Subject: Self-driving fogging robot

Hello,

We clean hospitals, schools and offices at night. We need a disinfection robot that drives mapped routes indoors and fills rooms with a dry fog of disinfectant, so that staff can stay outside. We expect to take 1,000 a year. The factory cost should stay under 2,400 euros each, with tooling spread over the first three years.

One filling is 16 litres. It should fog at least 2.5 litres an hour, with the rate set by hand on the machine. Droplets must be under 10 microns, so that nothing gets wet, and must leave at least 1.1 m above the floor to clear beds and desks. We use hypochlorous acid and 3% hydrogen peroxide. Spills and overfilling must not reach the electrics. The filling opening should be no higher than 850 mm, and staff must be able to drain the machine without tools into a bucket 350 mm high.

Corridors and lifts limit it to 700 mm long, 420 mm wide and 1,500 mm high, and to 55 kg empty. It should travel at 0.8 m/s and climb ramps of 1 in 8 with a full tank. If power fails on a ramp, it must stay where it is. Staff must be able to push it away by hand, even when it is switched off.

Our fleet is 24 V. We plan on an average draw of 220 W and three hours per charge. It must use our existing docks, which have infrared beacons and sprung contacts 106 and 128 mm above the floor, and charge at up to 6 A.

Staff need a touch screen between 850 and 1,150 mm high, with a stop button beside it. Releasing the stop must not restart anything.

Kind regards

The designer's answer:

## What a full tank and a 1 in 8 ramp ask for

I allow about 50 kg dry, so 66 kg with 16 litres. On 1 in 8 (7.1°) the slope pulls with 66 × 9.81 × sin 7.1° = 80 N. I size for 8°, which gives 90 N.

Three hours at 220 W take 660 Wh. The pack must still hold that when it has lost a fifth to age, which asks for 660 / 24 / 0.8 = 34.4 Ah. I take 35 Ah: 49 cells of 5 Ah, seven in series and seven abreast. They are 21 mm across and 70 mm long, and fit a case of 96 × 240 × 108 mm in five staggered rows of up to ten.

Staff will push the robot by its top. It tips before a push reaches 200 N, so 200 N covers the frame.

## Layout: fog on top, weight below

| Choice | Taken | Weighed | Why it loses |
|---|---|---|---|
| Making fog | Ultrasonic discs, 158 W | Compressed-air nozzle | Fine fog takes roughly 1,000 volumes of air per volume of liquid. For 2.5 l/h at 3 bar that is about 95 W of ideal compression, and well over 200 W from a real compressor |
| Drive | Two driven wheels amidships, four castors | Driven wheels near the rear | With the axle 200 mm further back, the front corner sweeps √(470² + 180²) = 503 mm; now the furthest corner, on the head, sweeps 369 mm |
| Wheel mounting | Sprung | Rigid | At a ramp's foot the driven wheels would hang clear |
| Tank | Above the discs, fed by gravity | In the base | It needs a pump, and a layer about 82 mm deep over the whole base |
| Base shell | Folded sheet steel | One large moulding | At 1,000 a year the cost aim doesn't carry a mould for a 540 × 360 mm shell |

The base holds battery, drive and electronics. The fogger stands on a tray above it. A hoop at the rear carries the screen.

## Keeping the driven wheels on the floor

Castor contacts lie 419 mm apart. With the castors swung round, an 8° change of slope moves the middle wheels by 227 × 192 / 419 × tan 8° = 14.6 mm. Travel is 15 mm each way.

Each wheel rides on a milled carriage on two 12 mm hardened rods. Two springs of 0.75 N/mm, compressed by 44 mm, give 33 N each. Four springs and about 65 N of unsprung weight put 197 N on the driven wheels, whether the tank is full or empty.

The wheel stands 57 mm outboard of its rods. Plain sleeves could bind, so each rod has two ball bushes with their centres 30 mm apart. The overhang loads each with 98 × 57 / (2 × 30) = 93 N. Braking raises this to about 150 N. If the full robot ever rests on the two driven wheels alone, with 324 N on each, it is 324 × 57 / 60 = 308 N, against a rating of 410 N.

| At the floor | Force |
|---|---|
| Needed at 8°, full | 90 N |
| Motors, 2 × 5 N m / 0.07 m | 143 N |
| Spring-applied brakes, 2 × 4 N m / 0.07 m | 114 N |

The hub motors need no gearbox, which serves the cost aim. At 136 rpm a 140 mm tyre runs at 1.0 m/s.

## From tank to fog without a pump

Each disc atomises 375 ml/h. Seven would do, but the drivers have four channels, so I use eight, for 3.0 l/h. At 1.7 MHz the droplets of a watery liquid are about 3 microns.

The discs lie under a basin that holds 37 mm of liquid. An 80 g float on a 54:9 mm lever lifts the tank's valve with 0.78 × 6 = 4.7 N. The valve's spring shuts it with 2.7 N and asks for 3.4 N at the 1.8 mm that the lever can lift it. When the tank is lifted off, the valve shuts.

A fan blows through a stack that ends above the splash wall, under a dome in the tank's floor. Fog rises through a duct in the tank and a 75 mm pipe to a nozzle centred 1,319 mm above the floor.

If the valve leaks, a float switch gives the alarm at 50 mm. A standpipe spills at 61 mm into a hose, which crosses the base inside a pipe of its own.

## Seeing, stopping and pushing

The lidar looks out of a 48 mm slot round the front half of the base. The slot's back wall is a V, which leaves 270° free.

The hoop's legs and top rail are 40 × 30 × 2 mm tube. Half of 200 N on one leg, 570 mm above the deck, gives 57 N m / 2,390 mm³ = 24 MPa. S235 yields at 235 MPa; the gussets' M4 screws must still be calculated.

A latching stop sits on top of the head, next to the screen, and another on the rear panel, in series. Either drops the contactor and lets the brakes close. Power returns only when restart is touched on the screen. A button under the head lifts the brakes while held. It is fed ahead of the main switch.

## Pieces, materials and processes

| Pieces | Material | Process and what it asks |
|---|---|---|
| Shell, deck, tray, guards, head | Steel DC01, 1.2 to 2 mm; the shell's rail under the hoop is S235, 3 mm | Laser cut, folded, powder coated; constant thickness, no press tools |
| Floor plate, hatch | Steel S235, 4 mm | Laser cut; thick enough to tap M4 |
| Bridges | Steel S235, 4 mm | Laser cut, folded, zinc plated |
| Carriages | Aluminium 6061-T6 | Milled; bores and axle slot in one set-up |
| Guide rods | Hardened shaft | Ends turned, running face as bought |
| Hoop | Steel S235 tube, with corners of 2 mm sheet | Sawn or laser cut, welded, coated |
| Shelf | Aluminium 5052-H32, 2 mm | Laser cut, folded |
| Basin, tank, float, valve stem | PP | Injection moulded; draft, even walls; tank and float welded on a hot plate |
| Housing, cover, pipe foot, nozzle, knob, turret | ABS | Injection moulded |
| Clamp plate, float weight | Stainless 316 | Laser cut |
| Dock contacts | Brass C260 | Laser cut, tapped |

PP resists both liquids and welds well. Twelve pieces justify moulds, because they hold liquid, guide fog or need free shapes. Motors, bushes, castors, lidar, cameras, computers, drivers, discs, fan, battery and screen are bought.

## Cables and hoses

The head's cables rise in a conduit of 18 mm bore inside the hoop's centre post. The motor leads have slack for the travel and pass 24 mm grommets. The fogger's supply and signal cables rise in a tube that stands 15 mm above the housing's floor, so a spill there doesn't run down it into the base. The drain hose leads to a cock on the fogger's back.

## Order of assembly and service

Castors and sprung wheel units go onto the floor plate first. Then come shelf, welded shell, deck, hoop and tray. The basin is wired on the bench and lowered into its housing. Float, tank, cover and pipe follow, then the head. The battery slides in on its tray, and the rear panel closes the base.

For service the rear panel comes off with four screws and bares battery, boards and fuses. Lidar and depth camera come out downward on a hatch. Four tie bolts free the tank.

## Check against the brief

- **Size:** met. 623 mm long over the head, 368 mm wide over the gusset screws, 1,348 mm high. Castors turned outward on both sides reach up to 418 mm, as the tyre's edge swings 68 mm from a pivot that stands 141 mm off the middle. With pivots at 144 mm they would reach 424 mm, 4 mm over the limit.
- **Mass, 55 kg:** to be weighed. By estimate it is about 50 kg; catch tank and longer base add to that.
- **16 litres:** met. The gauge's top mark lies below the mouths of the tie-bolt tubes. Up to these the tank holds 3.5 × 3.7 × 1.7 dm = 22 litres, less about 2 for duct, tubes and draft.
- **2.5 l/h, set by hand:** the knob is met. The rate is up to 3.0 l/h, but 2.5 l/h over a whole hour, by rating and with nothing to spare. Output must be measured at the nozzle; if it falls short, the discs must run longer, and draw more.
- **Droplets under 10 microns:** to be tested with both liquids.
- **Outlet at 1.1 m:** met, about 1,290 mm at its lower edge.
- **Filling at 850 mm:** met, 755 mm. The pipe and cover must come off first, by hand.
- **Draining:** met, spout at 410 mm. It stands only 19 mm behind the base, so a bucket right under it must touch the base, and a rear castor that trails rearward sticks out just as far and can be in its way. A loose silicone hose, 300 mm long, therefore comes with the machine. Staff push it onto the spout's barb, and it falls 60 mm to the rim of a bucket that stands clear of the castor.
- **Spills:** to be tested at the electrics, missed on the floor, where overflow lands. People can slip on it, so a catch tank must hold what leaks until staff answer the alarm. With the main switch off there is no alarm, so the machine must be drained before it is left switched off. Overfilling is missed: it runs down the duct into the basin, whose 6 mm overflow passes at most 28 mm² × √(2 × 9.81 × 0.45) m/s = 84 ml/s, or 5 l/min. A faster pour runs down the fan's stack on to the electrics, so barb and hose must be wider.
- **Both disinfectants:** to be tested. The valve's spring is 304 and stands in the valve's stream; the float's A2 screw and 316 weight lie in the basin. Hypochlorous acid pits these steels, so all three must be titanium, resized to suit; plated steel in the base sees stray fog.
- **Mapped routes:** to be tested; lidar and computer are drawn, but navigation software is still to come.
- **0.8 m/s:** met, 1.0 m/s.
- **Ramp of 1 in 8:** force and travel met, at 143 N and 13 of 15 mm. Grip is to be tested: 80 / 197 = 0.41 at 1 in 8 and 90 / 197 = 0.46 at 8°, both before rolling drag. Wet vinyl may not give that. If it doesn't, the springs must be stiffer, which lightens the nose.
- **Holding without power:** brakes met, 114 against 80 N; the same grip applies.
- **Pushing by hand:** met when switched off. With a flat pack it is missed: the brakes lift only on the charger's lead, which tethers the robot. They need a release that works without power.
- **24 V:** met.
- **220 W average:** to be tested at 2.5 l/h. At 3.0 l/h, discs 158, fan 2, computers up to 32 and brakes 20 W make 212 W before driving and losses, for which 8 W is too little. So the fog board's program lets the discs make at most 2.5 litres in any hour, at every setting of the knob. At full rate that takes 50 minutes. It is at most 2.5 l/h on average, where the discs take 158 × 2.5 / 3.0 = 132 W and 34 W are left for driving and losses.
- **Three hours:** to be tested. With a fifth lost to age the pack still gives 35 × 24 × 0.8 = 672 Wh, or 672 / 220 = 3.05 h. One of 28 Ah is about 1 kg lighter, but gives that only when new. Under 2% is left over, so the draw must be measured before packs are ordered.
- **Docks:** contact heights met; docking to be tested. 6 A is met, with a 7.5 A fuse and an 8 A socket. Seven cells in series charge to 29.4 V; the buyer must say whether the docks give that, plus what the diodes on the way to the pack drop.
- **Screen height:** met, 938 to 1,037 mm.
- **Stop beside the screen, no restart on release:** met. ISO 13850 asks for red on yellow, which a black button or a grey ring would miss, so both buttons are red and stand on yellow rings.
- **2,400 euros:** not costed. Parts, labour and twelve moulds, spread over 3,000 machines, must be added up before release. Folded steel, direct hub motors and bought electronics serve it.

Two more weak spots come from the tall, narrow shape. Braking hard in reverse with an empty tank lifts the nose with 114 N × 0.289 m = 33 N m, against 38 N m that hold it down. With the wheels locked, a rearward pull of about 80 N at the hoop's top can tip the empty robot. Either can hurt someone, so the rear castors must stand further back, on a longer base with more spring travel.

The model below still lacks the longer base, the catch tank, the wider overflow, the unpowered brake release and the titanium parts. It can't be released before both steps are done:

1. Measure wet grip, the valve's leak, the fog's output and the average draw, and size parts to suit.
2. Calculate the gussets' screws, and tipping in all directions, with the springs from step 1; redraw base and drain to suit, draw the other parts that are lacking, and add up the cost.

design.py (build123d, millimetres) builds the pieces and their assembly, and ends with product, the parts list, where each made piece names the folder of its shop programs. Its other words: bodies: what moves as one, the first standing still; joins: how the copies of a body hold; joints: a tree, each at 0 in the pose drawn; stops: copies that meet at the end of a range; followers: pushed along until they touch; rolls: how it runs on the floor; springs: their two ends; cables: drawn only; order: each copy with the way it comes from, and how far; show: about six seconds of the product at work; along: threaded on before the wire is fixed; carries: the load of its use; yearly: how many are made in a year; spec: the ratings, loads, sizes and flows of such a product; drives: what moves each axis; tools: tool points with their payload. Part 1 of 4:

FILE: design.py
"""Autonomous ultrasonic disinfection robot: wheeled base, 16 litre fogger, hoop and head. The front is -y."""

import math
from functools import cache

from build123d import *


SIDES = (-1, 1)


def both_sides(*spots):
    """The spots, and their mirror images across the robot's middle plane."""
    return [(s * x, y) for s in SIDES for x, y in spots]


def corners(x, y, about=(0, 0)):
    """Four spots, x and y to each side of a middle."""
    return [(about[0] + sx * x, about[1] + sy * y) for sx in SIDES for sy in SIDES]


def ring_of(radius, count, start=0):
    return [(radius * math.cos(a), radius * math.sin(a)) for a in (math.radians(start + 360 * k / count) for k in range(count))]


def slope(degrees):
    return math.tan(math.radians(degrees))


# ---- Fasteners
CLEAR = {3: 3.4, 4: 4.5, 5: 5.5, 6: 6.6}  # clearance holes
PITCH = {3: 0.5, 4: 0.7, 5: 0.8, 6: 1}
BUTTON_HEAD = {3: (5.7, 1.65, 2), 4: (7.6, 2.2, 2.5), 5: (9.5, 2.75, 3), 6: (10.5, 3.3, 4)}  # ISO 7380: across, high, key
DOME_NUT = (10, 4.8, 7.2, 12)  # DIN 1587 M6: across flats, hexagon high, thread deep, high
INSERT_D, INSERT_L = 7, 10  # heat-set, M6
TAPPING_HEAD = {2.9: (5.5, 2.4), 3.5: (6.6, 2.9)}
CLINCH = {4: (5.4, 7.9, 2), 5: (6.4, 8.7, 2), 6: (8.7, 11, 4)}  # hole, body across, body high
STANDOFF_D = 4.2
PILOT = {2.9: 2.3, 3.5: 2.8}  # for tapping screws in plastic
BOSS_D = 6.5
RIVET_NUT_HOLE, RIVET_NUT_HEAD, RIVET_NUT_L, RIVET_NUT_THREAD = 6, 7, 10, 4.5  # M4, small countersunk head
GROMMET, RISER_GROMMET, DOWNPIPE_GROMMET = (30, 24, 37, 2.2), (25, 19, 31, 2), (40, 32, 48, 2.2)  # for 2 mm sheet: hole, bore, flange across and high
WASHER, THICK_WASHER, SPRING_WASHER = (4.3, 9, 0.8), (6.4, 17, 3), (4.1, 7.6, 0.9)  # bore, across, thick
SEAL_WASHER, SHIM = (6.4, 14, 2), (12.06, 18, 1)
CIRCLIP_GROOVE, CIRCLIP_SLOT, CIRCLIP_T = 11.5, 1.1, 1  # DIN 471, for a shaft of 12
LOCK_NUT = {3: (5.5, 2.4, 4), 4: (7, 3.2, 5)}  # ISO 10511: across flats, hexagon high, high
CLIP_W, CLIP_T = 7, 0.8  # spring band clips

# ---- Base shell
HALF_W, HALF_L = 180, 270
SHEET = 1.5  # also the inside radius of its bends
BEND = 2 * SHEET  # outside radius
FLOOR_Z, FLOOR_T = 100, 4
FLOOR_TOP = FLOOR_Z + FLOOR_T
DECK_Z, DECK_T = 360, 2
SHELL_TOP = DECK_Z - DECK_T
SLOT_Z0, SLOT_Z1, SLOT_END = 210, 258, -17
SLOT_FLAT = 22  # half the flat at the tip of the V behind the lidar
SLOT_TIP = SLOT_END - (HALF_W - SHEET - SLOT_FLAT)
NOSE_R, NOSE_LEG = 25, 35
WINDOW_W, WINDOW_H, WINDOW_Z = 82, 30, 133
TOP_FLANGE, FOOT_FLANGE, TAB_W, TAB_L = 24, 10, 23, 30
SHELL_SCREWS = corners(165, 135)
DECK_SCREWS = both_sides((167, -178), (167, 20), (167, 150))

# ---- Rear panel: x, z
APRON_W, APRON_Z = 120, 60
REAR_T, REAR_FLANGE, REAR_LIP, REAR_PLAY = 2, 30, 16, 0.6
REAR_HEADROOM = 1.2  # under the deck: two bends stray by 0.5, and four coats take 0.3
REAR_INSIDE, REAR_TOP = HALF_L - REAR_T, SHELL_TOP - REAR_HEADROOM
REAR_SCREWS, REAR_TAB = both_sides((87, 255)), (42, 25)  # from below, into two tabs
REAR_BOLT_XS, REAR_TOP_TAB, REAR_SLOT = (-80, 80), 24, 2  # two bolts are tight in the foot rail, and their ends pin two more tabs at any height
CROSS_T, CROSS_FRONT, CROSS_LEG, CROSS_NOTCH = 3, 224, 25, 36  # the rail under the hoop
STOP_AT, STOP_HOLE, STOP_RING = (77, 176), 22.3, 52  # 22 mm control device
SWITCH_AT, SWITCH_BEZEL, SWITCH_BODY = (0, 191), (60, 43), (52, 35, 34)
SOCKET_AT, BARREL_HOLE = (-76, 182), 12.2  # 5.5 x 2.5 barrel socket, M12
RECEIVERS = both_sides((15, 79))
STRIP_L, STRIP_W, STRIP_T, STRIP_GAP, STRIP_SCREW_X = 88, 15, 6, 2, 36
CONTACT_Z, STRIP_PITCH = 117, 22
STRIP_ZS = [CONTACT_Z + s * STRIP_PITCH / 2 for s in SIDES]
INSULATOR = (120, 52, 4)
INSULATOR_STUDS = corners(53, 17, (0, CONTACT_Z))
STRIP_SLEEVE_D, STRIP_SLEEVE_WALL = 7, 1.3  # brass, through the insulator: no plastic carries the terminals' pressure
LUG_W, LUG_T, LUG_REACH, LUG_TUBE = 8, 1.6, 14, 4.2  # ring terminal 2.5 mm2, M4

# ---- Castors
CASTOR_D, CASTOR_W, CASTOR_TRAIL = 75, 25, 30
CASTOR_PLATE, CASTOR_HOLES = (67, 77, 2.5), (51.5, 61.5)
CASTOR_HUB, CASTOR_RACE, CASTOR_RACE_H, CASTOR_AXLE = 28, 50, 9, 8
CASTORS = both_sides((141, -197), (141, 222))  # turned outward on both sides, they reach 418 across
CASTOR_SCREWS = [p for c in CASTORS for p in corners(CASTOR_HOLES[0] / 2, CASTOR_HOLES[1] / 2, c)]

# ---- Drive and suspension
WHEEL_D, WHEEL_W, WHEEL_X = 140, 45, 144
AXLE_Z = WHEEL_D / 2
AXLE_D, AXLE_FLATS = 16, 14
BRAKE_D, BRAKE_L = 84, 18  # spring-applied, 4 N m each: 114 N at the floor, against 90 N of the full robot on 8 degrees
STRUT_X, BUMP, DROOP = 87, 15, 15  # crest and foot of an 8 degree ramp ask for 14.6 each way
CARRIAGE_W, CARRIAGE_L, CARRIAGE_LOW, CARRIAGE_HIGH = 30, 100, -7, 56  # low and high from the axle
CAP_W, CAP_L, CAP_T, CAP_SCREW_Y, CAP_TAP = 28, 44, 6, 13, 18
ROD_Y, ROD_D, ROD_TAP = 36, 12, 15  # hardened shaft, h6
ROD_SPIGOT, ROD_SPIGOT_L, ROD_PLAY, ROD_SLOT = 9, 3, 0.1, 1  # one rod stands in a hole, the other in a slot: the carriage sets their pitch
BUSH_OD, BUSH_L, BUSH_PLAY = 21, 30, 0.02  # linear ball bushes of 410 N; the wheel's overhang puts 150 N on each
BUSH_SEAT, ROD_HOLE = 2 * BUSH_L + 0.5, 14
STOP_OD, STOP_WALL, STOP_L, SPRING_GUIDE_WALL = 20, 4.5, 4.5, 3.9
CIRCLIP_RISE = 2  # over the lower bridge: circlip and shim carry the lower stop, so the strut stays shut without that bridge
BRIDGE_T, BRIDGE_W, BRIDGE_HALF, BRIDGE_END = 4, 40, 62, 88
UPPER_BRIDGE_H, LOWER_BRIDGE_H, BRIDGE_WAIST = 84, 64, (32, 92)  # the waist clears the brake
BRIDGE_BOLTS = corners(11, 78)
ROD_Z0, ROD_Z1 = FLOOR_Z - LOWER_BRIDGE_H + BRIDGE_T, FLOOR_TOP + UPPER_BRIDGE_H - BRIDGE_T
CIRCLIP_TOP = ROD_Z0 + CIRCLIP_RISE + CIRCLIP_T
SPRING_Z = AXLE_Z + CARRIAGE_HIGH
SPRING_GUIDE_Z = SPRING_Z + BUMP + STOP_L
# 0.75 N/mm, 33 N each as fitted: the drive wheels carry 197 N, and take the full robot up 8 degrees on a grip of 0.5. With the tank empty and the castors
# swung round, 38 N m hold the nose down, against 33 in a brake stop in reverse, 20 on the ramp, and 7 at the servo driver's limit of 0.5 m/s2
SPRING_OD, SPRING_WIRE, SPRING_COILS, SPRING_FREE = 26, 1.8, 10, 102
SPRING_FITTED = ROD_Z1 - SPRING_Z
GUARD_X, GUARD_IN, GUARD_HALF, GUARD_Z = 176, 45, 95, 34
GUARD_FLANGE_X, GUARD_FLANGE = 82, 20
GUARD_SCREWS = [(x, s * 106) for x in (95, 155) for s in SIDES]

# ---- Inside the base
BATTERY, BATTERY_Y = (96, 240, 108), -20
BATTERY_Z = FLOOR_TOP + SHEET
BATTERY_END, BATTERY_LIP, STRAP_W, PAD_T, PAD_SQUEEZE = 143, 20, 50, 4, 1.2
BATTERY_STUDS = corners(15, 134)
BATTERY_TAIL, BATTERY_SCREWS = 255, both_sides((30, 242))  # the tray slides out rearward, by a lip on its tail
BATTERY_STOP_Y, BATTERY_STOP_W, BATTERY_STOP_FOOT, BATTERY_STOP_LAP = BATTERY_Y - BATTERY_END - 0.5, 104, 19, 16
BATTERY_STOP_SCREWS = both_sides((30, BATTERY_STOP_Y - 12))
POSTS = both_sides((62, -112), (140, 140))
POST_AF, POST_TAP, SHELF_T = 14, 16, 2
POST_L = (SHELL_TOP - FLOOR_TOP - SHELF_T) / 2
SHELF_Z = FLOOR_TOP + POST_L
SHELF_TOP = SHELF_Z + SHELF_T
SHELF_HALF, SHELF_FRONT, SHELF_WAIST, SHELF_REAR, SHELF_LIP = 155, -124, -35, 207, 14
SHELF_TAIL_X, SHELF_TAIL = -16, 254  # the tail carries the power board; the cables rise to the left of it
MOTOR_LEAD_X, MOTOR_LEAD_Y = 57, 46
SHELF_GROMMETS = both_sides((54, 42))
DRIVER_AT, DRIVER = (0, -48), (150, 97, 31)
DRIVER_SCREWS = corners(70, 30)
COMPUTER_AT, COMPUTER = (-70, 132), (110, 120, 48)
COMPUTER_SCREWS = corners(45, 66)
RJ45 = (16, 21, 13.5)  # jack: wide, deep, high
BOARD_T = 1.6
POWER_AT, POWER_BOARD, POWER_STANDOFF = (68, 203), (160, 86), 10
POWER_MIDDLE_HOLE = (-8, 7)  # a fifth standoff, among the fuses
POWER_PLUGS = {"battery": (-40, -16), "drives": (38, -16), "fogger": (64, -16), "computer": (73.5, 4), "head": (73.5, 20), "motion": (-61.5, 17),
               "stop": (-58, 33), "head stop": (-43.5, 33), "driver": (-30.5, 33), "dock": (14, 35), "charger": (-20, 35), "pack": (-4, 35), "sense": (-74, 8),
               "release": (33, 29.5), "right brake": (53, 29.5), "left brake": (53, 37)}
MOTION_AT, MOTION_BOARD, MOTION_STANDOFF = (115, 35), (90, 64), 8  # it lies lengthwise
MOTION_PLUGS = {"power": (-24, 25), "left eye": (2, 25), "right eye": (22, 25), "can": (-24, -25), "pack": (-11, -25), "fogger": (27, -25), "serial": (-38, 0),
                "sense": (8, -25)}
BOARD_EDGE = 5  # screw holes from a board's edges
BRACKET_T = 2
HATCH_HALF, HATCH_REAR, HATCH_LAP = 80, -184, 22  # lidar and depth camera come out downward on it
HATCH_SCREWS = both_sides(*((HATCH_HALF + HATCH_LAP / 2, y) for y in (-255, -195)))
LIDAR_Y, LIDAR_BASE, LIDAR_BASE_H, LIDAR_HEAD, LIDAR_HEAD_H = -220, 60, 43, 48, 41
LIDAR_Z = SLOT_Z0 - 1 - LIDAR_BASE_H
LIDAR_SCREWS = corners(22, 22)
LIDAR_LEG_X, LIDAR_FOOT_X, LIDAR_BRACKET_W = 55, 76, 64
LIDAR_FEET = corners(68, 20)
CAMERA, CAMERA_Y, CAMERA_SCREW_X = (90, 24, 25), -240, 22
CAMERA_BRACKET_W, CAMERA_FOOT = 80, 28
CAMERA_FEET = both_sides((28, CAMERA_Y + 19))
FOG_CABLE_AT, RISER_Z = (-100, -68), DECK_Z - 8  # the fogger's cables rise in a tube that keeps spills out of the base

# ---- Drain and overflow: the overflow hose crosses the base inside a pipe, and the drain cock is on the fogger's back
DOWNPIPE_AT, DOWNPIPE_D, DOWNPIPE_WALL, STANDS_PROUD = (78, 135), 32, 1.5, 15
HOSE_D, HOSE_WALL, HOSE_Z, HOSE_BEND = 11, 1.5, 70, 25
BARB_D, BARB_BORE, BARB_L = 8.6, 6, 20
FOG_DRAIN, COCK_X, COCK_Z, DRAIN_HOSE_Z = (-75, -68), -115, -112, -136  # from the middle of the fogger's seam
COCK_D, COCK_NECK, COCK_PLUG, COCK_SPOUT = 18, 9, 20, 56  # the spout ends 19 behind the base and 410 above the floor; a loose hose leads from it to the bucket

# ---- Tray, gussets and router
TRAY_Z, TRAY_FRONT, TRAY_REAR = 389, -157, 238
TRAY_SCREWS = [(x, -149) for x in (-162, 0, 162)]
FLANGE_NUTS = sorted(DECK_SCREWS + TRAY_SCREWS[::2])  # in the top flanges of the sides
TRAY_WINDOW_X, TRAY_WINDOW_W = 83, 100
TRAY_WINDOWS = [(-130, -20), (-5, 100), (115, 215)]  # from y, to y
TRAY_SIDE_HOLE = (103, 372)
SPACER_D, SPACER_WALL = 8, 1.5
SPACER_L = TRAY_Z - SHEET - DECK_Z
GUSSET_T, GUSSET_FRONT, GUSSET_KNEE, GUSSET_TOP = 2, 176, 395, 447
GUSSET_TRAY_SCREWS = [(187, 376), (221, 376)]
GUSSET_LEG_SCREWS = [(262, 376), (262, 439)]
ROUTER_AT, ROUTER = (-84, -195), (134, 72, 10)

# ---- Hoop
TUBE_W, TUBE_D, TUBE_WALL, TUBE_R = 40, 30, 2, 3
HOOP_Y, HOOP_Z = HALF_L - TUBE_D / 2, 930
HOOP_IN, HOOP_KNEE = HALF_W - TUBE_W, HOOP_Z - TUBE_W
FOOT_RAIL_H = 20
HOOP_BOLT_XS = (-110, -50, 50, 110)
SLEEVE_D, SLEEVE_WALL, SLEEVE_L = 10, 1.5, FOOT_RAIL_H - TUBE_WALL  # they keep the bolts from crushing the rail
CONDUIT_D, CONDUIT_WALL, CONDUIT_Z = 20, 1, DECK_Z - 16  # its bore passes an RJ45 plug beside the supply lead
CONDUIT_L = HOOP_Z + 13 - CONDUIT_Z
HOOP_CABLE_HOLE = CONDUIT_D + 0.5
HEAD_BOLT_XS = (-70, -35, 35, 70)

# ---- Head, from the middle of the hoop's top
HEAD_HALF, HEAD_H, HEAD_FRONT, HEAD_REAR, HEAD_TOP = 106, 111, -81, 98, 43
HEAD_SHEET, HEAD_FLOOR_T, HEAD_FLANGE = 1.2, 2, 20
HEAD_SCREWS = both_sides((95, -52), (95, 65))
SCREEN_GLASS, SCREEN_BODY = (184, 110, 1.5), (165, 100, 6)
TURRET_D, TURRET_H, TURRET_WALL, TURRET_BOSS_H, TURRET_HOLE = 67, 51, 2.5, 24, 12
TURRET_SCREWS, TURRET_PILOT = corners(14, 14), 16
PANE_T = 2
TURRET_PANE_D = TURRET_D - 2 * 1.5 - 0.6
BUTTON_X, BUTTON_HOLE, BUTTON_TRAVEL, BUTTON_RING = -71, 16.2, 2.5, 40  # a latching stop, at hand height and in reach from all sides
RELEASE_AT, RELEASE_TRAVEL = (68, 68), 1.5  # under the head's overhang, for a finger of the hand that pushes
SPEAKER_Y, SPEAKER_SCREWS = -44, corners(21, 21)
TABLET_Y, TABLET, TABLET_STANDOFF = 51, (100, 54), 18

# ---- Fogger, from the middle of its seam
FOG_Y, SEAM_Z = 47, 547
FOG_HALF_W, FOG_HALF_D, FOG_R, FOG_CHAMFER = 178, 188, 32, 14
TANK_H, HOUSING_H, WALL = 213, 153, 3
DRAFT, FINE_DRAFT = 1, 0.6  # degrees
FOOT_D, FOOT_H = 28, SEAM_Z - HOUSING_H - TRAY_Z
LEGS = corners(145, 137)
PEG_FEET, PEG_D, PEG_H = [(-145, 0), (0, 0), (145, 0)], 6, 3
PANEL, PANEL_Z, PANEL_T, PANEL_LEDGE, REBATE = (139, 93), -62, 3, 7, 1.5
KNOB_D, KNOB_FACE_D, KNOB_GAP, KNOB_L = 42, 39, 1, 18
SHAFT_D, SHAFT_FLAT, SHAFT_L, POT_HOLE, POT_TAB_X = 6, 4.5, 15, 7.3, 7.8  # 16 mm potentiometer with a D shaft
COVER_HALF, COVER_FRONT, COVER_LOW, COVER_R = 138, -137, 158, 18
RIB_PITCH, RIB_GROOVE, RIB_DEPTH = 12, 7, 0.8
MOUTH, MOUTH_Y, MOUTH_RIM = (258, 264), 8, 12  # filling opening; the tank is lifted by its rim
FINGER_HOLES, FINGER_HOLE = both_sides((50, 0)), 20  # in the cover, under the pipe's foot
# Tank and float are butt-welded on a hot plate, and are drawn as moulded, with half of the weld's upset as stock on each rim
WELD_Z, TANK_UPSET, FLOAT_UPSET = 7, 2, 1  # shell, cover and pipe settle by the tank's upset; the bead is trimmed flush
GAUGE, GAUGE_X, GAUGE_Z = (16, 132), 78, 84  # a strip of the tank's back wall at half its thickness, where the liquid shows through
GAUGE_TICK = (8, 0.8, 0.3)  # long, wide, deep
GAUGE_TICKS = [-59 + 16.5 * k for k in range(1, 8)]  # every 2 litres, from 4 to 16

# ---- Inside the fogger
HOUSING_FLOOR = WALL - HOUSING_H
BASIN_DECK, BASIN_Z = (336, 360), -21
FOG_BOSS_H = 10  # board and drivers hang under the basin's deck, outside the splash wall, and are wired to it on the bench
FOG_BOARD_Z = BASIN_Z - WALL - FOG_BOSS_H
FOG_BOARD_AT, FOG_BOARD = (0, -135), (110, 60)
FOG_PLUGS = {"supply": (-42, 0), "link": (-30, -22), "left driver": (32, 22), "right driver": (-32, 22), "knob": (0, -22), "fan": (44, -8), "level": (0, 22)}
PIEZO_DRIVER_X, PIEZO_DRIVER = 134, (60, 150, 28)
PIEZO_DRIVER_SCREWS = corners(22, 70)
VENTS = both_sides(*((110, y) for y in range(-44, 45, 11)))
WELL, WELL_Y, WELL_Z = (190, 248), 34, -85
WELL_UNDER = WELL_Z - WALL
LEG_TIP_D, LEG_WALL = 19.5, 2.5
DISC_RING_R = 58
DISCS, DISC_D, DISC_HOLDER, DISC_H, DISC_HOLE = ring_of(DISC_RING_R, 8, 22.5), 20, 25, 5, 17
SEAT_H, SEAT_T, SEAT_RIB_PITCH = 6, 1.8, 10  # collars and ribs under the discs' seats
SEAL_ID, SEAL_CORD, SEAL_FITTED = 20, 2.5, 1.85
CLAMP_Z = WELL_UNDER - SEAL_FITTED - DISC_H
CLAMP_D, CLAMP_T, CLAMP_SCREWS = 152, 2, ring_of(DISC_RING_R, 8)
FAN_AT, FAN_S, FAN_T, FAN_BORE, FAN_HUB, FAN_BLADES = (-58, 121), 60, 25, 57, 31, 7
FAN_SCREWS = corners(25, 25)
# The fan blows up a stack that ends above the splash wall, under a dome of the tank's floor; a tank that is put on the wrong way round stops on the stack
STACK_ROOT, STACK_BORE, STACK_WALL, STACK_Z = 55, 48, 2.2, 8
DOME_D, DOME_EAVES, DOME_H = 72, 18, 28
GASKET, GASKET_Y, GASKET_W, GASKET_T, GASKET_SQUEEZE, GASKET_R = (216, 276), 31, 10, 4, 1.5, 22
# The tank's valve is shut by its spring with 2.7 N, 0.35 MPa on its land; the sinking float lifts it with 4.6 N, and holds the liquid 37 deep
VALVE_AT, VALVE_BORE, VALVE_TUBE, VALVE_LAND, VALVE_LIFT = (78, 122), 8, 11.5, 0.3, 3
VALVE_TUBE_Z, VALVE_SEAT_Z, VALVE_TIP_Z = -3, WALL + 1, -17  # the tank stands on its gasket rib, clear of the tip
VALVE_PAD_D, VALVE_PAD_T, VALVE_NECK, VALVE_FIN = 14, 3, 4, 1.2
VALVE_SPRING_OD, VALVE_SPRING_WIRE, VALVE_SPRING_COILS, VALVE_SPRING_FREE, VALVE_SPRING_FITTED = 10.4, 0.7, 6, 18, 11
STRAINER_SEAT, STRAINER_SEAT_H, STRAINER_GRIP, STRAINER_H, STRAINER_WALL = 25, 6, 0.6, 30, 2  # all liquid passes it on the way to the valve
FLOAT_D, FLOAT_H, FLOAT_WALL, LID_T, LID_RIB = 60, 37 + FLOAT_UPSET, 2, 2.5, 3
CUP_H = FLOAT_H - LID_RIB
WEIGHT_D, WEIGHT_T, WEIGHT_BOSS_H = 54, 3, 10  # 55 g of the float's 80, screwed under it into a closed boss
FLOAT_ARM, VALVE_ARM, ARM_W, TRUNNION_D, PILLAR_D = 54, 9, 10, 4, 20
PIVOT_AT, PIVOT_Z = (VALVE_AT[0] - VALVE_ARM, VALVE_AT[1]), VALVE_TIP_Z - LID_T
FLOAT_SWING = math.degrees(math.atan(TRUNNION_D / PILLAR_D))  # to where the arm meets the pillar
LEVEL_AT, LEVEL_NECK = (0, 0), 8  # among the discs, where the slosh has its node
LEVEL_FLOATS = (25, 50)  # depths: too low for the discs; too high, 11 under the standpipe's lip
STANDPIPE_BORE, STANDPIPE_Z = 14, BASIN_Z - WALL
WELL_BAFFLE_Y, WELL_BAFFLE_END, WELL_BAFFLE_Z = 80, 64, -30
WEB_H, WEB_T = 55, 2.4
# Four tie bolts, at 0.4 N m, hold the tank on the basin: threaded rods with a dome nut locked on each.
# They go down dry tubes that end above the liquid, and are reached through the mouth
TANK_BOLTS, TANK_ROD_L, BOLT_TUBE_D, BOLT_TUBE_BORE = both_sides((114, -114), (121, 121)), 190, 14, 8
TANK_ROD_TOP = TANK_ROD_L - (INSERT_L - 1)
BOLT_TUBE_TOP = TANK_ROD_TOP - 6.5 - SEAL_WASHER[2]
HOOD_D, HOOD_H, DUCT_BORE, SPIGOT_L, SPIGOT_PLAY = 170, 50, 70, 40, 0.4
PIPE_SEAL_ID, PIPE_SEAL_CORD, PIPE_SEAL_Z, GROOVE_D, GROOVE_W = 66, 2, -24, 66.3, 2.7  # below the tank's top; squeezed by 15%
BAFFLE_H, BAFFLE_END, LIP_H = 70, 190, 7

# ---- Pipe: sockets for 75 x 2.3 PVC pipe
PIPE_D, PIPE_WALL, SOCKET_OD, SOCKET_PLAY = 75, 2.3, 81, 0.06
PIPE_FOOT_D, PIPE_FOOT_H, PIPE_SEAT = 127, 31, 5
KNUCKLE_Z, ELBOW_ANGLE, ELBOW_LEG, ELBOW_SOCKET, ELBOW_BODY = 1284, 45, 50, 33, 77
PIPE_Z = SEAM_Z + TANK_H + PIPE_SEAT
PIPE_L = KNUCKLE_Z - (ELBOW_LEG - ELBOW_SOCKET) - PIPE_Z
NOZZLE_CAP_D, NOZZLE_RISE, NOZZLE_SKIRT, NOZZLE_RING, NOZZLE_WALL, VANES = 56, 10, 9, 14, 2, 8  # the skirt reaches into the mouth

LOW = (Align.CENTER, Align.CENTER, Align.MIN)
HIGH = (Align.CENTER, Align.CENTER, Align.MAX)


# ---------------------------------------------------------------- Features that many pieces share

def bent(points, t, radius=None):
    """Section of a bent sheet. The points run along one face, and the metal lies to their left."""
    radius = radius or t
    line = [Vector(*p) for p in points]
    ways = [(b - a).normalized() for a, b in zip(line, line[1:])]
    lefts = [Vector(-w.Y, w.X) for w in ways]
    mitres = [lefts[0], *((a + b) / (1 + a.dot(b)) for a, b in zip(lefts, lefts[1:])), lefts[-1]]
    other = [p + m * t for p, m in zip(line, mitres)]
    with BuildSketch() as section:
        Polygon(*line, *other[::-1], align=None)
        for k in range(1, len(line) - 1):
            outer, inner = (line[k], other[k]) if ways[k - 1].cross(ways[k]).Z > 0 else (other[k], line[k])
            fillet(section.vertices().sort_by_distance(inner)[0], radius)
            fillet(section.vertices().sort_by_distance(outer)[0], radius + t)
    return section.sketch


def fold(plane, points, t, start, end, radius=None):
    """Adds a bent sheet that runs from start to end along the plane's normal."""
    extrude(plane.offset(start) * bent(points, t, radius), amount=end - start, dir=plane.z_dir)


def holes(plane, spots, d, reach=1000):
    with BuildSketch(plane) as sketch:
        with Locations(*spots):
            Circle(d / 2)
    extrude(sketch.sketch, amount=reach, both=True, mode=Mode.SUBTRACT)


def block(xs, ys, zs, mode=Mode.ADD):
    """A box between two values on each axis."""
    with Locations(tuple(sum(span) / 2 for span in (xs, ys, zs))):
        Box(*(abs(b - a) for a, b in (xs, ys, zs)), mode=mode)


def turned(profile):
    """A solid of revolution about z, from (radius, z) points."""
    with BuildPart() as solid:
        with BuildSketch(Plane.XZ):
            Polygon(*profile, align=None)
        revolve(axis=Axis.Z)
    return solid.part


def tapered(size, radius, z0, z1, draft, y=0):
    """A rounded block that has its size at z0, and narrows by its draft towards z1."""
    with BuildPart() as solid:
        with BuildSketch(Plane.XY.offset(z0)):
            with Locations((0, y)):
                RectangleRounded(*size, radius)
        extrude(amount=z1 - z0, taper=draft)
    return solid.part


def rib_ring(size, radius, t, z0, z1, y=0):
    """A closed rib, t thick at its root z0, whose middle line has the given size."""
    outer = tapered((size[0] + t, size[1] + t), radius + t / 2, z0, z1, FINE_DRAFT, y)
    return outer.cut(tapered((size[0] - t, size[1] - t), radius - t / 2, z0, z1, -FINE_DRAFT, y))


def collar(bore, t, z0, z1):
    """A round rib or boss with draft on both faces, t thick at its tip z1."""
    lean = abs(z1 - z0) * slope(FINE_DRAFT)
    return turned([(bore / 2 - lean, z0), (bore / 2 + t + lean, z0), (bore / 2 + t, z1), (bore / 2, z1)])


def peg(d, z0, z1, draft=DRAFT):
    """A drafted round boss, d across at its tip z1."""
    return turned([(0, z0), (d / 2 + abs(z1 - z0) * slope(draft), z0), (d / 2, z1), (0, z1)])


def pilot(screw, mouth, end):
    """A moulded hole for a tapping screw, which has its size half way in."""
    return peg(PILOT[screw] - abs(end - mouth) * slope(FINE_DRAFT), mouth, end, FINE_DRAFT)


def sleeve(d, wall, length):
    with BuildPart() as length_of_tube:
        Cylinder(d / 2, length, align=LOW)
        Hole(d / 2 - wall)
    return length_of_tube.part


def repeat(solid, spots, mode=Mode.ADD):
    add([solid.moved(Location((*spot, 0))) for spot in spots], mode=mode)


def board_holes(size, about=(0, 0)):
    return corners(size[0] / 2 - BOARD_EDGE, size[1] / 2 - BOARD_EDGE, about)


def shifted(spots, by):
    return [(x + by[0], y + by[1]) for x, y in spots]


FRONT_VIEW = Plane.XZ  # x and z; its normal is -y
SIDE_VIEW = Plane.YZ  # y and z; its normal is +x


# ---------------------------------------------------------------- Chassis

FLOOR_TAPS = both_sides(*GUARD_SCREWS) + HATCH_SCREWS + shifted(BATTERY_SCREWS, (0, BATTERY_Y)) + BATTERY_STOP_SCREWS
HATCH_TAPS = CAMERA_FEET + shifted(LIDAR_FEET, (0, LIDAR_Y))
STRUT_BOLTS = both_sides(*shifted(BRIDGE_BOLTS, (STRUT_X, 0)))


def make_floor_plate():
    with BuildPart() as plate:
        with BuildSketch(Plane.XY.offset(FLOOR_Z)) as outline:
            with Locations((0, -0.5)):
                Rectangle(2 * HALF_W - 2, 2 * HALF_L - 3)
            fillet(outline.vertices().group_by(Axis.Y)[0], NOSE_R - 1)
            with Locations((0, HALF_L)):  # room for the dock contacts
                RectangleRounded(APRON_W + 8, 58, 5, mode=Mode.SUBTRACT)
            with Locations((0, -HALF_L)):  # the sensors' hatch
                RectangleRounded(2 * HATCH_HALF, 2 * (HALF_L + HATCH_REAR), 5, mode=Mode.SUBTRACT)
            for s in SIDES:  # openings for wheel, carriage with brake, and motor lead
                with Locations((s * WHEEL_X, 0)):
                    RectangleRounded(WHEEL_W + 6, WHEEL_D + 8, 5, mode=Mode.SUBTRACT)
                with Locations((s * (STRUT_X + 10), 0)):
                    RectangleRounded(BRIDGE_W + 20, CARRIAGE_L + 8, 5, mode=Mode.SUBTRACT)
                with Locations((s * (STRUT_X - 21), 0)):
                    RectangleRounded(32, 44, 5, mode=Mode.SUBTRACT)
        extrude(amount=FLOOR_T)
        holes(Plane.XY, CASTOR_SCREWS, CLINCH[6][0])
        holes(Plane.XY, STRUT_BOLTS + POSTS, CLEAR[6])
        holes(Plane.XY, SHELL_SCREWS + REAR_SCREWS, CLEAR[4])
        holes(Plane.XY, FLOOR_TAPS, 4)
        holes(Plane.XY, [DOWNPIPE_AT], DOWNPIPE_D - 2 * DOWNPIPE_WALL)  # the pipe stands on its edge
    return plate.part


def make_sensor_hatch():
    front, rear = 4 - HALF_L, HATCH_REAR + 4
    with BuildPart() as hatch:
        with BuildSketch():
            with Locations((0, (front + rear) / 2)):
                RectangleRounded(2 * (HATCH_HALF + HATCH_LAP), rear - front, 5)
        extrude(amount=FLOOR_T)
        holes(Plane.XY, HATCH_SCREWS, CLEAR[4])
        holes(Plane.XY, HATCH_TAPS, 4)
    return hatch.part


def make_post():
    with BuildPart() as post:
        with BuildSketch():
            RegularPolygon(POST_AF / 2, 6, major_radius=False)
        extrude(amount=POST_L)
        tapped_ends(POST_L, POST_TAP)
    return post.part


def tapped_hole(depth):
    """A blind M6 hole that goes up from z = 0: countersink, thread, drilled run-out and drill point."""
    return turned([(0, 0), (3.3, 0), (3, 0.3), (3, depth), (2.5, depth), (2.5, depth + 4), (0, depth + 5.5)])


def tapped_ends(length, depth):
    hole = tapped_hole(depth)
    add([hole, hole.mirror(Plane.XY.offset(length / 2))], mode=Mode.SUBTRACT)


MOTION_HOLES = board_holes(MOTION_BOARD[::-1], MOTION_AT)
POWER_HOLES = [*board_holes(POWER_BOARD), POWER_MIDDLE_HOLE]
SHELF_NUTS = shifted(DRIVER_SCREWS, DRIVER_AT) + shifted(COMPUTER_SCREWS, COMPUTER_AT)


def make_shelf():
    nose = SHELF_HALF - (SHELF_WAIST - SHELF_FRONT)
    flat = SHELF_HALF - 2 * SHELF_T
    with BuildPart() as shelf:
        fold(FRONT_VIEW, [(-SHELF_HALF, SHELF_LIP), (-SHELF_HALF, 0), (SHELF_HALF, 0), (SHELF_HALF, SHELF_LIP)], SHELF_T, -SHELF_REAR, -SHELF_WAIST)
        fold(FRONT_VIEW, [(SHELF_TAIL_X, 0), (SHELF_HALF, 0), (SHELF_HALF, SHELF_LIP)], SHELF_T, 3 * SHELF_T - SHELF_TAIL, -SHELF_REAR)
        fold(SIDE_VIEW, [(SHELF_REAR, 0), (SHELF_TAIL, 0), (SHELF_TAIL, SHELF_LIP)], SHELF_T, SHELF_TAIL_X, flat - SHELF_T)
        with BuildSketch():
            Polygon((-flat, SHELF_WAIST), (-nose, SHELF_FRONT), (nose, SHELF_FRONT), (flat, SHELF_WAIST), align=None)
        extrude(amount=SHELF_T)
        holes(Plane.XY, SHELF_GROMMETS, GROMMET[0])
        holes(Plane.XY, [DOWNPIPE_AT], DOWNPIPE_D + 1)
        holes(Plane.XY, POSTS, CLEAR[6])
        holes(Plane.XY, SHELF_NUTS, CLINCH[4][0])
        holes(Plane.XY, MOTION_HOLES + shifted(POWER_HOLES, POWER_AT), STANDOFF_D)
    return shelf.part


def make_battery_tray():
    half = BATTERY[0] / 2 + 0.5 + SHEET
    with BuildPart() as tray:
        fold(FRONT_VIEW, [(-half, BATTERY_LIP), (-half, 0), (half, 0), (half, BATTERY_LIP)], SHEET, -BATTERY[1] / 2, BATTERY_END)
        fold(SIDE_VIEW, [(0, 0), (BATTERY_TAIL, 0), (BATTERY_TAIL, BATTERY_LIP)], SHEET, BEND - half, half - BEND)
        with BuildSketch(SIDE_VIEW):  # the lips' lead-in under the stop
            Polygon((-BATTERY_END, BATTERY_LIP - 4), (7 - BATTERY_END, BATTERY_LIP), (-BATTERY_END, BATTERY_LIP), align=None)
        extrude(amount=half, both=True, mode=Mode.SUBTRACT)
        holes(Plane.XY, BATTERY_STUDS, 4)
        holes(Plane.XY, BATTERY_SCREWS, CLEAR[4])
    return tray.part


def make_battery_stop():
    """It laps over the front of the tray's lips, and holds that end down."""
    top = BATTERY_LIP + 0.3
    with BuildPart() as stop:
        fold(SIDE_VIEW, [(-BATTERY_STOP_FOOT, 0), (0, 0), (0, top), (BATTERY_STOP_LAP, top)], BRACKET_T, -BATTERY_STOP_W / 2, BATTERY_STOP_W / 2)
        holes(Plane.XY, shifted(BATTERY_STOP_SCREWS, (0, -BATTERY_STOP_Y)), CLEAR[4])
    return stop.part


def make_battery_strap():
    leg, top = BATTERY[1] / 2 + 0.3, BATTERY[2] + PAD_T - PAD_SQUEEZE
    with BuildPart() as strap:
        fold(SIDE_VIEW, [(-BATTERY_END, 0), (-leg, 0), (-leg, top), (leg, top), (leg, 0), (BATTERY_END, 0)], SHEET, -STRAP_W / 2, STRAP_W / 2)
        holes(Plane.XY, BATTERY_STUDS, CLEAR[4])
    return strap.part


def make_battery_pad():
    with BuildPart() as pad:
        with BuildSketch():
            RectangleRounded(STRAP_W - 4, BATTERY[1] - 20, 4)
        extrude(amount=PAD_T)
    return pad.part


def make_lidar_bracket():
    leg, top = LIDAR_LEG_X - BRACKET_T, LIDAR_Z - FLOOR_Z - BRACKET_T
    with BuildPart() as bracket:
        fold(FRONT_VIEW, [(-LIDAR_FOOT_X, 0), (-leg, 0), (-leg, top), (leg, top), (leg, 0), (LIDAR_FOOT_X, 0)], BRACKET_T, -LIDAR_BRACKET_W / 2, LIDAR_BRACKET_W / 2)
        holes(Plane.XY, LIDAR_SCREWS, CLEAR[3])
        holes(Plane.XY, LIDAR_FEET, CLEAR[4])
    return bracket.part


def make_camera_bracket():
    lens = WINDOW_Z - FLOOR_Z
    with BuildPart() as bracket:
        fold(SIDE_VIEW, [(0, lens + CAMERA[2] / 2), (0, 0), (CAMERA_FOOT, 0)], BRACKET_T, -CAMERA_BRACKET_W / 2, CAMERA_BRACKET_W / 2)
        holes(Plane.XY, shifted(CAMERA_FEET, (0, -CAMERA_Y)), CLEAR[4])
        holes(FRONT_VIEW, both_sides((CAMERA_SCREW_X, lens)), CLEAR[3])
        holes(FRONT_VIEW, [(0, lens)], 14)  # the camera's plug
    return bracket.part


# ---------------------------------------------------------------- Suspension

def bridge_hat(height, master_y):
    """The rod at master_y is located by a hole, and the other by a slot."""
    leg, top, seat = BRIDGE_HALF - BRIDGE_T, height - BRIDGE_T, ROD_SPIGOT + ROD_PLAY
    with BuildPart() as bridge:
        fold(SIDE_VIEW, [(-BRIDGE_END, 0), (-leg, 0), (-leg, top), (leg, top), (leg, 0), (BRIDGE_END, 0)], BRIDGE_T, -BRIDGE_W / 2, BRIDGE_W / 2)
        holes(Plane.XY, [(0, master_y)], seat)
        with BuildSketch():
            with Locations((0, -master_y)):
                SlotCenterToCenter(ROD_SLOT, seat, rotation=90)
        extrude(amount=height, mode=Mode.SUBTRACT)
    return bridge.part


def make_upper_bridge():
    with BuildPart() as bridge:
        add(bridge_hat(UPPER_BRIDGE_H, ROD_Y))
        holes(Plane.XY, BRIDGE_BOLTS, CLINCH[6][0])
    return bridge.part


def make_lower_bridge():
    with BuildPart() as bridge:
        add(bridge_hat(LOWER_BRIDGE_H, -ROD_Y))
        with BuildSketch():
            with Locations(*both_sides((BRIDGE_WAIST[0], 0))):
                RectangleRounded(*BRIDGE_WAIST, 3)
        extrude(amount=LOWER_BRIDGE_H, mode=Mode.SUBTRACT)
        holes(Plane.XY, BRIDGE_BOLTS, CLEAR[6])
        holes(Plane.XY, [(0, s * CAP_SCREW_Y) for s in SIDES], BUTTON_HEAD[6][0] + 1.5)  # for the cap's screws and their key
    return bridge.part


ROD_L = ROD_Z1 - ROD_Z0 + 2 * ROD_SPIGOT_L
ROD_END = [(ROD_SPIGOT / 2 - 0.4, 0), (ROD_SPIGOT / 2, 0.4), (ROD_SPIGOT / 2, ROD_SPIGOT_L), (ROD_D / 2 - 0.3, ROD_SPIGOT_L), (ROD_D / 2, ROD_SPIGOT_L + 1)]
ROD_GROOVE = ROD_SPIGOT_L + CIRCLIP_TOP - ROD_Z0  # from the rod's end to the groove's far wall


def make_guide_rod():
    """Both ends are alike, so it can't go in upside down."""
    near = ROD_GROOVE - CIRCLIP_SLOT
    end = [*ROD_END, (ROD_D / 2, near), (CIRCLIP_GROOVE / 2, near), (CIRCLIP_GROOVE / 2, ROD_GROOVE), (ROD_D / 2, ROD_GROOVE)]
    with BuildPart() as rod:
        add(turned([(0, 0), *end, *((r, ROD_L - z) for r, z in end[::-1]), (0, ROD_L)]))
        tapped_ends(ROD_L, ROD_TAP)
    return rod.part


def make_spring_guide():
    return sleeve(STOP_OD, SPRING_GUIDE_WALL, ROD_Z1 - SPRING_GUIDE_Z)


def make_rubber_stop():
    with BuildPart() as stop:
        Cylinder(STOP_OD / 2, STOP_L, align=LOW)
        Hole(STOP_OD / 2 - STOP_WALL)
    return stop.part


def make_spring():
    with BuildPart() as spring:
        Cylinder(SPRING_OD / 2, SPRING_FITTED, align=LOW)
        Hole(SPRING_OD / 2 - SPRING_WIRE)
    return spring.part


CARRIAGE_R, AXLE_SLOT, BUSH_LEAD = 5, AXLE_FLATS + 0.1, 0.4


def make_carriage():
    with BuildPart() as carriage:
        with BuildSketch(Plane.XY.offset(CARRIAGE_LOW)):
            RectangleRounded(CARRIAGE_W, CARRIAGE_L, CARRIAGE_R)
        extrude(amount=CARRIAGE_HIGH - CARRIAGE_LOW)
        rods = [(0, s * ROD_Y) for s in SIDES]
        holes(Plane.XY, rods, ROD_HOLE)
        holes(Plane.XY.offset(CARRIAGE_LOW), rods, BUSH_OD + BUSH_PLAY, BUSH_SEAT)  # H7: two bushes go in against the shoulder, with retaining compound
        chamfer(carriage.edges().filter_by(GeomType.CIRCLE).filter_by(lambda e: e.radius > BUSH_OD / 2).group_by(Axis.Z)[0], BUSH_LEAD)
        block((-CARRIAGE_W, CARRIAGE_W), (-AXLE_SLOT / 2, AXLE_SLOT / 2), (CARRIAGE_LOW, AXLE_D / 2), Mode.SUBTRACT)
        repeat(tapped_hole(CAP_TAP).moved(Location((0, 0, CARRIAGE_LOW))), [(0, s * CAP_SCREW_Y) for s in SIDES], Mode.SUBTRACT)
    return carriage.part


def make_axle_cap():
    with BuildPart() as cap:
        with BuildSketch():
            RectangleRounded(CAP_W, CAP_L, 4)
        extrude(amount=CAP_T)
        holes(Plane.XY, [(0, s * CAP_SCREW_Y) for s in SIDES], CLEAR[6])
    return cap.part


def make_guard():
    wall_top = FLOOR_Z - BEND
    with BuildPart() as guard:
        fold(Plane.XY, [(GUARD_IN, -GUARD_HALF), (GUARD_X, -GUARD_HALF), (GUARD_X, GUARD_HALF), (GUARD_IN, GUARD_HALF)], SHEET, GUARD_Z, wall_top)
        block((GUARD_X - SHEET, GUARD_X), (BEND - GUARD_HALF, GUARD_HALF - BEND), (wall_top, FLOOR_Z))
        flange = [(GUARD_HALF + GUARD_FLANGE, FLOOR_Z), (GUARD_HALF - SHEET, FLOOR_Z), (GUARD_HALF - SHEET, GUARD_Z)]
        fold(SIDE_VIEW, flange, SHEET, GUARD_FLANGE_X, GUARD_X - 2 * BEND)
        fold(SIDE_VIEW, [(-y, z) for y, z in flange[::-1]], SHEET, GUARD_FLANGE_X, GUARD_X - 2 * BEND)
        holes(Plane.XY, GUARD_SCREWS, CLEAR[4])
    return guard.part


# ---------------------------------------------------------------- Base shell

def make_right_side():
    end, tab_x = HALF_L - SHEET, HALF_W - TAB_W
    with BuildPart() as side:
        fold(FRONT_VIEW, [(HALF_W - FOOT_FLANGE, FLOOR_TOP), (HALF_W, FLOOR_TOP), (HALF_W, SHELL_TOP), (HALF_W - TOP_FLANGE, SHELL_TOP)], SHEET, -HALF_L, end)
        tabs = [(x, y) for x, y in SHELL_SCREWS if x > 0]
        for _, y in tabs:
            block((tab_x, HALF_W - FOOT_FLANGE), (y - TAB_L / 2, y + TAB_L / 2), (FLOOR_TOP, FLOOR_TOP + SHEET))
        with BuildSketch(SIDE_VIEW):  # the lidar slot, and the room that the two noses take
            Polygon((-HALF_L, 0), (NOSE_LEG - HALF_L, 0), (NOSE_LEG - HALF_L, SLOT_Z0 - SHEET), (SLOT_END, SLOT_Z0 - SHEET), (SLOT_END, SLOT_Z1 + SHEET),
                    (SHEET - end, SLOT_Z1 + SHEET), (-HALF_L, SLOT_Z1 + 3 * SHEET), align=None)
        extrude(amount=HALF_W + 1, mode=Mode.SUBTRACT)
        holes(Plane.XY.offset(FLOOR_TOP), tabs, CLINCH[4][0], 5)
        holes(Plane.XY.offset(FLOOR_TOP), [(x, y) for x, y in CASTOR_SCREWS if x > tab_x], CLINCH[6][1] + 1, 5)  # room for the castors' nuts
        holes(Plane.XY.offset(SHELL_TOP), [(x, y) for x, y in FLANGE_NUTS if x > 0], CLINCH[4][0], 5)
    return side.part


def make_left_side():
    with BuildPart() as side:
        mirror(make_right_side(), about=Plane.YZ)
    return side.part


def make_lower_nose():
    leg = NOSE_LEG - HALF_L
    with BuildPart() as nose:
        fold(Plane.XY, [(-HALF_W, leg), (-HALF_W, -HALF_L), (HALF_W, -HALF_L), (HALF_W, leg)], SHEET, FLOOR_TOP, SLOT_Z0 - SHEET, NOSE_R - SHEET)
        with BuildSketch(FRONT_VIEW):
            with Locations((0, WINDOW_Z)):
                RectangleRounded(WINDOW_W, WINDOW_H, 1)
        extrude(amount=HALF_L, mode=Mode.SUBTRACT)
    return nose.part

SLOT_V = [(SHEET - HALF_W, SLOT_END), (-SLOT_FLAT, SLOT_TIP), (SLOT_FLAT, SLOT_TIP), (HALF_W - SHEET, SLOT_END)]


def slot_notch():
    """What lies behind the slot's back wall, seen from above."""
    with BuildSketch() as notch:
        Polygon(*SLOT_V, (0, 0), align=None)
        fillet(notch.vertices().group_by(Axis.Y)[0], BEND)
    return notch.sketch


def make_slot_floor():
    with BuildPart() as floor:
        with BuildSketch(Plane.XY.offset(SLOT_Z0 - SHEET)) as outline:
            with Locations((0, (SLOT_END - HALF_L) / 2)):
                Rectangle(2 * HALF_W, HALF_L + SLOT_END)
            fillet(outline.vertices().group_by(Axis.Y)[0], NOSE_R)
            add(slot_notch(), mode=Mode.SUBTRACT)
            with Locations((0, LIDAR_Y)):
                RectangleRounded(LIDAR_BASE + 4, LIDAR_BASE + 4, 4, mode=Mode.SUBTRACT)
        extrude(amount=SHEET)
    return floor.part


def make_slot_wall():
    with BuildPart() as wall:
        fold(Plane.XY, SLOT_V, SHEET, SLOT_Z0 - SHEET, SLOT_Z1 + SHEET)
    return wall.part


def make_upper_nose():
    with BuildPart() as nose:
        fold(SIDE_VIEW, [(-HALF_L, SHELL_TOP), (-HALF_L, SLOT_Z1), (SLOT_END, SLOT_Z1)], SHEET, -HALF_W, HALF_W)
        extrude(slot_notch(), amount=SHELL_TOP, dir=(0, 0, 1), mode=Mode.SUBTRACT)
    return nose.part


def make_cross_rail():
    """An angle between the sides' top flanges. It carries the hoop, so that the rear panel comes out by itself."""
    half = HALF_W - TOP_FLANGE
    with BuildPart() as rail:
        fold(SIDE_VIEW, [(REAR_INSIDE - REAR_PLAY, 0), (CROSS_FRONT, 0), (CROSS_FRONT, -CROSS_LEG)], CROSS_T, -half, half)
        with BuildSketch():  # room for the panel's tabs, and for the conduit and its clip
            with Locations(*((x, HALF_L) for x in REAR_BOLT_XS)):
                RectangleRounded(REAR_TOP_TAB + 2, 2 * REAR_FLANGE + 4, 2)
            with Locations((0, HALF_L)):
                RectangleRounded(CROSS_NOTCH, 2 * REAR_FLANGE + 4, 2)
        extrude(amount=-CROSS_T, mode=Mode.SUBTRACT)
        holes(Plane.XY, [(x, HOOP_Y) for x in HOOP_BOLT_XS], CLINCH[6][0])
    return rail.part


def make_rear_panel():
    """A pan that stands on the floor plate, and slides out between the sides once the screws of its four tabs are out."""
    half, flange_half, relief = HALF_W - SHEET - REAR_PLAY, HALF_W - TOP_FLANGE - 2, REAR_TOP_TAB / 2 + REAR_T
    low, high, face = FLOOR_TOP + 3 * REAR_T, REAR_TOP - 3 * REAR_T, (REAR_INSIDE, HALF_L)
    with BuildPart() as panel:
        fold(Plane.XY, [(half, HALF_L - REAR_LIP), (half, HALF_L), (-half, HALF_L), (-half, HALF_L - REAR_LIP)], REAR_T, low, high)
        block((REAR_BOLT_XS[0] + relief, REAR_BOLT_XS[1] - relief), face, (high, REAR_TOP))
        for s, (x, _), top_x in zip(SIDES, REAR_SCREWS, REAR_BOLT_XS):
            fold(SIDE_VIEW, [(HALF_L - REAR_TAB[1], FLOOR_TOP), (HALF_L, FLOOR_TOP), (HALF_L, low)], REAR_T, x - REAR_TAB[0] / 2, x + REAR_TAB[0] / 2)
            fold(SIDE_VIEW, [(HALF_L, high), (HALF_L, REAR_TOP), (HALF_L - REAR_FLANGE, REAR_TOP)], REAR_T, top_x - REAR_TOP_TAB / 2, top_x + REAR_TOP_TAB / 2)
            block((x + s * (REAR_TAB[0] / 2 + REAR_T), s * (HALF_W - FOOT_FLANGE - 1)), face, (FLOOR_TOP, low))
            block((top_x + s * relief, s * flange_half), face, (high, REAR_TOP))
            block((s * flange_half, s * (half - 3 * REAR_T)), face, (high, REAR_TOP - SHEET))
        with BuildSketch(FRONT_VIEW.offset(-HALF_L)):
            with Locations((0, low)):
                RectangleRounded(APRON_W, 2 * (low - APRON_Z), 3)
        extrude(amount=REAR_T)
        with BuildSketch(FRONT_VIEW.offset(-HALF_L)):
            with Locations(*((0, z) for z in STRIP_ZS)):
                SlotOverall(STRIP_L + 2 * STRIP_GAP, STRIP_W + 2 * STRIP_GAP)
            with Locations(SWITCH_AT):
                Rectangle(SWITCH_BODY[0] + 0.2, SWITCH_BODY[1] + 0.2)
        extrude(amount=REAR_T, mode=Mode.SUBTRACT)
        holes(FRONT_VIEW, [STOP_AT], STOP_HOLE)
        holes(FRONT_VIEW, [SOCKET_AT, *RECEIVERS], BARREL_HOLE)
        holes(FRONT_VIEW, INSULATOR_STUDS, 3)
        with BuildSketch(Plane.XY.offset(REAR_TOP)):
            with Locations(*((x, HOOP_Y) for x in REAR_BOLT_XS)):
                SlotCenterToCenter(REAR_SLOT, CLEAR[4])
        extrude(amount=-REAR_T, mode=Mode.SUBTRACT)
        holes(Plane.XY.offset(FLOOR_TOP), REAR_SCREWS, CLINCH[4][0], 5)
    return panel.part


def make_deck():
    with BuildPart() as deck:
        with BuildSketch():
            RectangleRounded(2 * HALF_W, 2 * HALF_L, 1)
        extrude(amount=DECK_T)
        holes(Plane.XY, POSTS + [(x, HOOP_Y) for x in HOOP_BOLT_XS + REAR_BOLT_XS], CLEAR[6])
        holes(Plane.XY, FLANGE_NUTS, CLEAR[4])
        holes(Plane.XY, TRAY_SCREWS[1:2], CLINCH[4][0])
        holes(Plane.XY, [FOG_CABLE_AT], RISER_GROMMET[0])
        holes(Plane.XY, [DOWNPIPE_AT], DOWNPIPE_GROMMET[0])
        holes(Plane.XY, [(0, HOOP_Y)], HOOP_CABLE_HOLE)
    return deck.part


def make_nose_window():
    with BuildPart() as pane:
        with BuildSketch():
            RectangleRounded(WINDOW_W + 14, WINDOW_H + 14, 3)
        extrude(amount=PANE_T)
    return pane.part


STRIP_SCREWS = [(s * STRIP_SCREW_X, z) for z in STRIP_ZS for s in SIDES]


def make_contact_strip():
    with BuildPart() as strip:
        with BuildSketch():
            SlotOverall(STRIP_L, STRIP_W)
        extrude(amount=STRIP_T)
        holes(Plane.XY, both_sides((STRIP_SCREW_X, 0)), 4)
    return strip.part


def make_strip_sleeve():
    return sleeve(STRIP_SLEEVE_D, STRIP_SLEEVE_WALL, INSULATOR[2])


def make_insulator():
    with BuildPart() as insulator:
        with BuildSketch():
            RectangleRounded(*INSULATOR[:2], 4)
        extrude(amount=INSULATOR[2])
        holes(Plane.XY, shifted(STRIP_SCREWS, (0, -CONTACT_Z)), STRIP_SLEEVE_D + 0.2)
        holes(Plane.XY, shifted(INSULATOR_STUDS, (0, -CONTACT_Z)), CLEAR[3])
    return insulator.part


# ---------------------------------------------------------------- Tray and hoop

def make_tray():
    flat_front, skirt = TRAY_FRONT + BEND, (DECK_Z, TRAY_Z - BEND)
    with BuildPart() as tray:
        fold(FRONT_VIEW, [(HALF_W, DECK_Z), (HALF_W, TRAY_Z), (-HALF_W, TRAY_Z), (-HALF_W, DECK_Z)], SHEET, -TRAY_REAR, -flat_front)
        fold(SIDE_VIEW, [(0, TRAY_Z), (TRAY_FRONT, TRAY_Z), (TRAY_FRONT, DECK_Z)], SHEET, BEND - HALF_W, HALF_W - BEND)
        block((0.5 - HALF_W, HALF_W - 0.5), (TRAY_FRONT, TRAY_FRONT + SHEET), skirt)  # the skirts close the corners
        for s in SIDES:
            block((s * HALF_W, s * (HALF_W - SHEET)), (TRAY_FRONT + SHEET + 0.3, flat_front), skirt)
        with BuildSketch(Plane.XY.offset(TRAY_Z)):  # air for the fogger
            for y0, y1 in TRAY_WINDOWS:
                with Locations(*both_sides((TRAY_WINDOW_X, (y0 + y1) / 2))):
                    RectangleRounded(TRAY_WINDOW_W, y1 - y0, 3)
        extrude(amount=-SHEET, mode=Mode.SUBTRACT)
        holes(Plane.XY, TRAY_SCREWS, CLEAR[4])
        holes(Plane.XY, shifted(LEGS, (0, FOG_Y)), CLINCH[5][0])
        holes(Plane.XY, shifted(PEG_FEET, (0, FOG_Y)), PEG_D + 0.7)
        holes(SIDE_VIEW, GUSSET_TRAY_SCREWS, CLINCH[4][0])
        holes(SIDE_VIEW.offset(-HALF_W), [TRAY_SIDE_HOLE], 6, 5)
    return tray.part


def make_tray_spacer():
    return sleeve(SPACER_D, SPACER_WALL, SPACER_L)


def make_hoop_sleeve():
    return sleeve(SLEEVE_D, SLEEVE_WALL, SLEEVE_L)


def make_conduit():
    return sleeve(CONDUIT_D, CONDUIT_WALL, CONDUIT_L)


def make_gusset():
    with BuildPart() as gusset:
        with BuildSketch(SIDE_VIEW) as outline:
            Polygon((GUSSET_FRONT, DECK_Z), (HALF_L, DECK_Z), (HALF_L, GUSSET_TOP), (HALF_L - TUBE_D, GUSSET_TOP), (GUSSET_FRONT, GUSSET_KNEE), align=None)
            fillet(outline.vertices(), 2)
        extrude(amount=GUSSET_T / 2, both=True)
        holes(SIDE_VIEW, GUSSET_TRAY_SCREWS + GUSSET_LEG_SCREWS, CLEAR[4])
    return gusset.part


def tube(plane, wide, high, start, end):
    """Adds a length of rectangular steel tube along the plane's normal."""
    with BuildSketch(plane.offset(start)) as section:
        RectangleRounded(wide, high, TUBE_R)
        RectangleRounded(wide - 2 * TUBE_WALL, high - 2 * TUBE_WALL, TUBE_R - TUBE_WALL, mode=Mode.SUBTRACT)
    extrude(section.sketch, amount=end - start)


def rivet_nut_holes(plane, spots):
    hole, head = RIVET_NUT_HOLE / 2, RIVET_NUT_HEAD / 2
    seat = turned([(0, 0), (head, 0), (hole, hole - head), (hole, -5), (0, -5)])
    add([plane * seat.moved(Location((*spot, 0))) for spot in spots], mode=Mode.SUBTRACT)


LEG_L = HOOP_KNEE - DECK_Z
LEG_NUTS = shifted(GUSSET_LEG_SCREWS, (-HOOP_Y, -DECK_Z))
CENTRE_POST_L = LEG_L - FOOT_RAIL_H


def make_right_leg():
    with BuildPart() as leg:
        tube(Plane.XY, TUBE_W, TUBE_D, 0, LEG_L)
        rivet_nut_holes(SIDE_VIEW.offset(TUBE_W / 2), LEG_NUTS)
    return leg.part


def make_left_leg():
    with BuildPart() as leg:
        mirror(make_right_leg(), about=Plane.YZ)
    return leg.part


def make_top_rail():
    with BuildPart() as rail:
        tube(SIDE_VIEW, TUBE_D, TUBE_W, -HOOP_IN, HOOP_IN)
        holes(Plane.XY, [(0, 0)], HOOP_CABLE_HOLE)
        rivet_nut_holes(Plane.XY.offset(TUBE_W / 2), [(x, 0) for x in HEAD_BOLT_XS])
    return rail.part
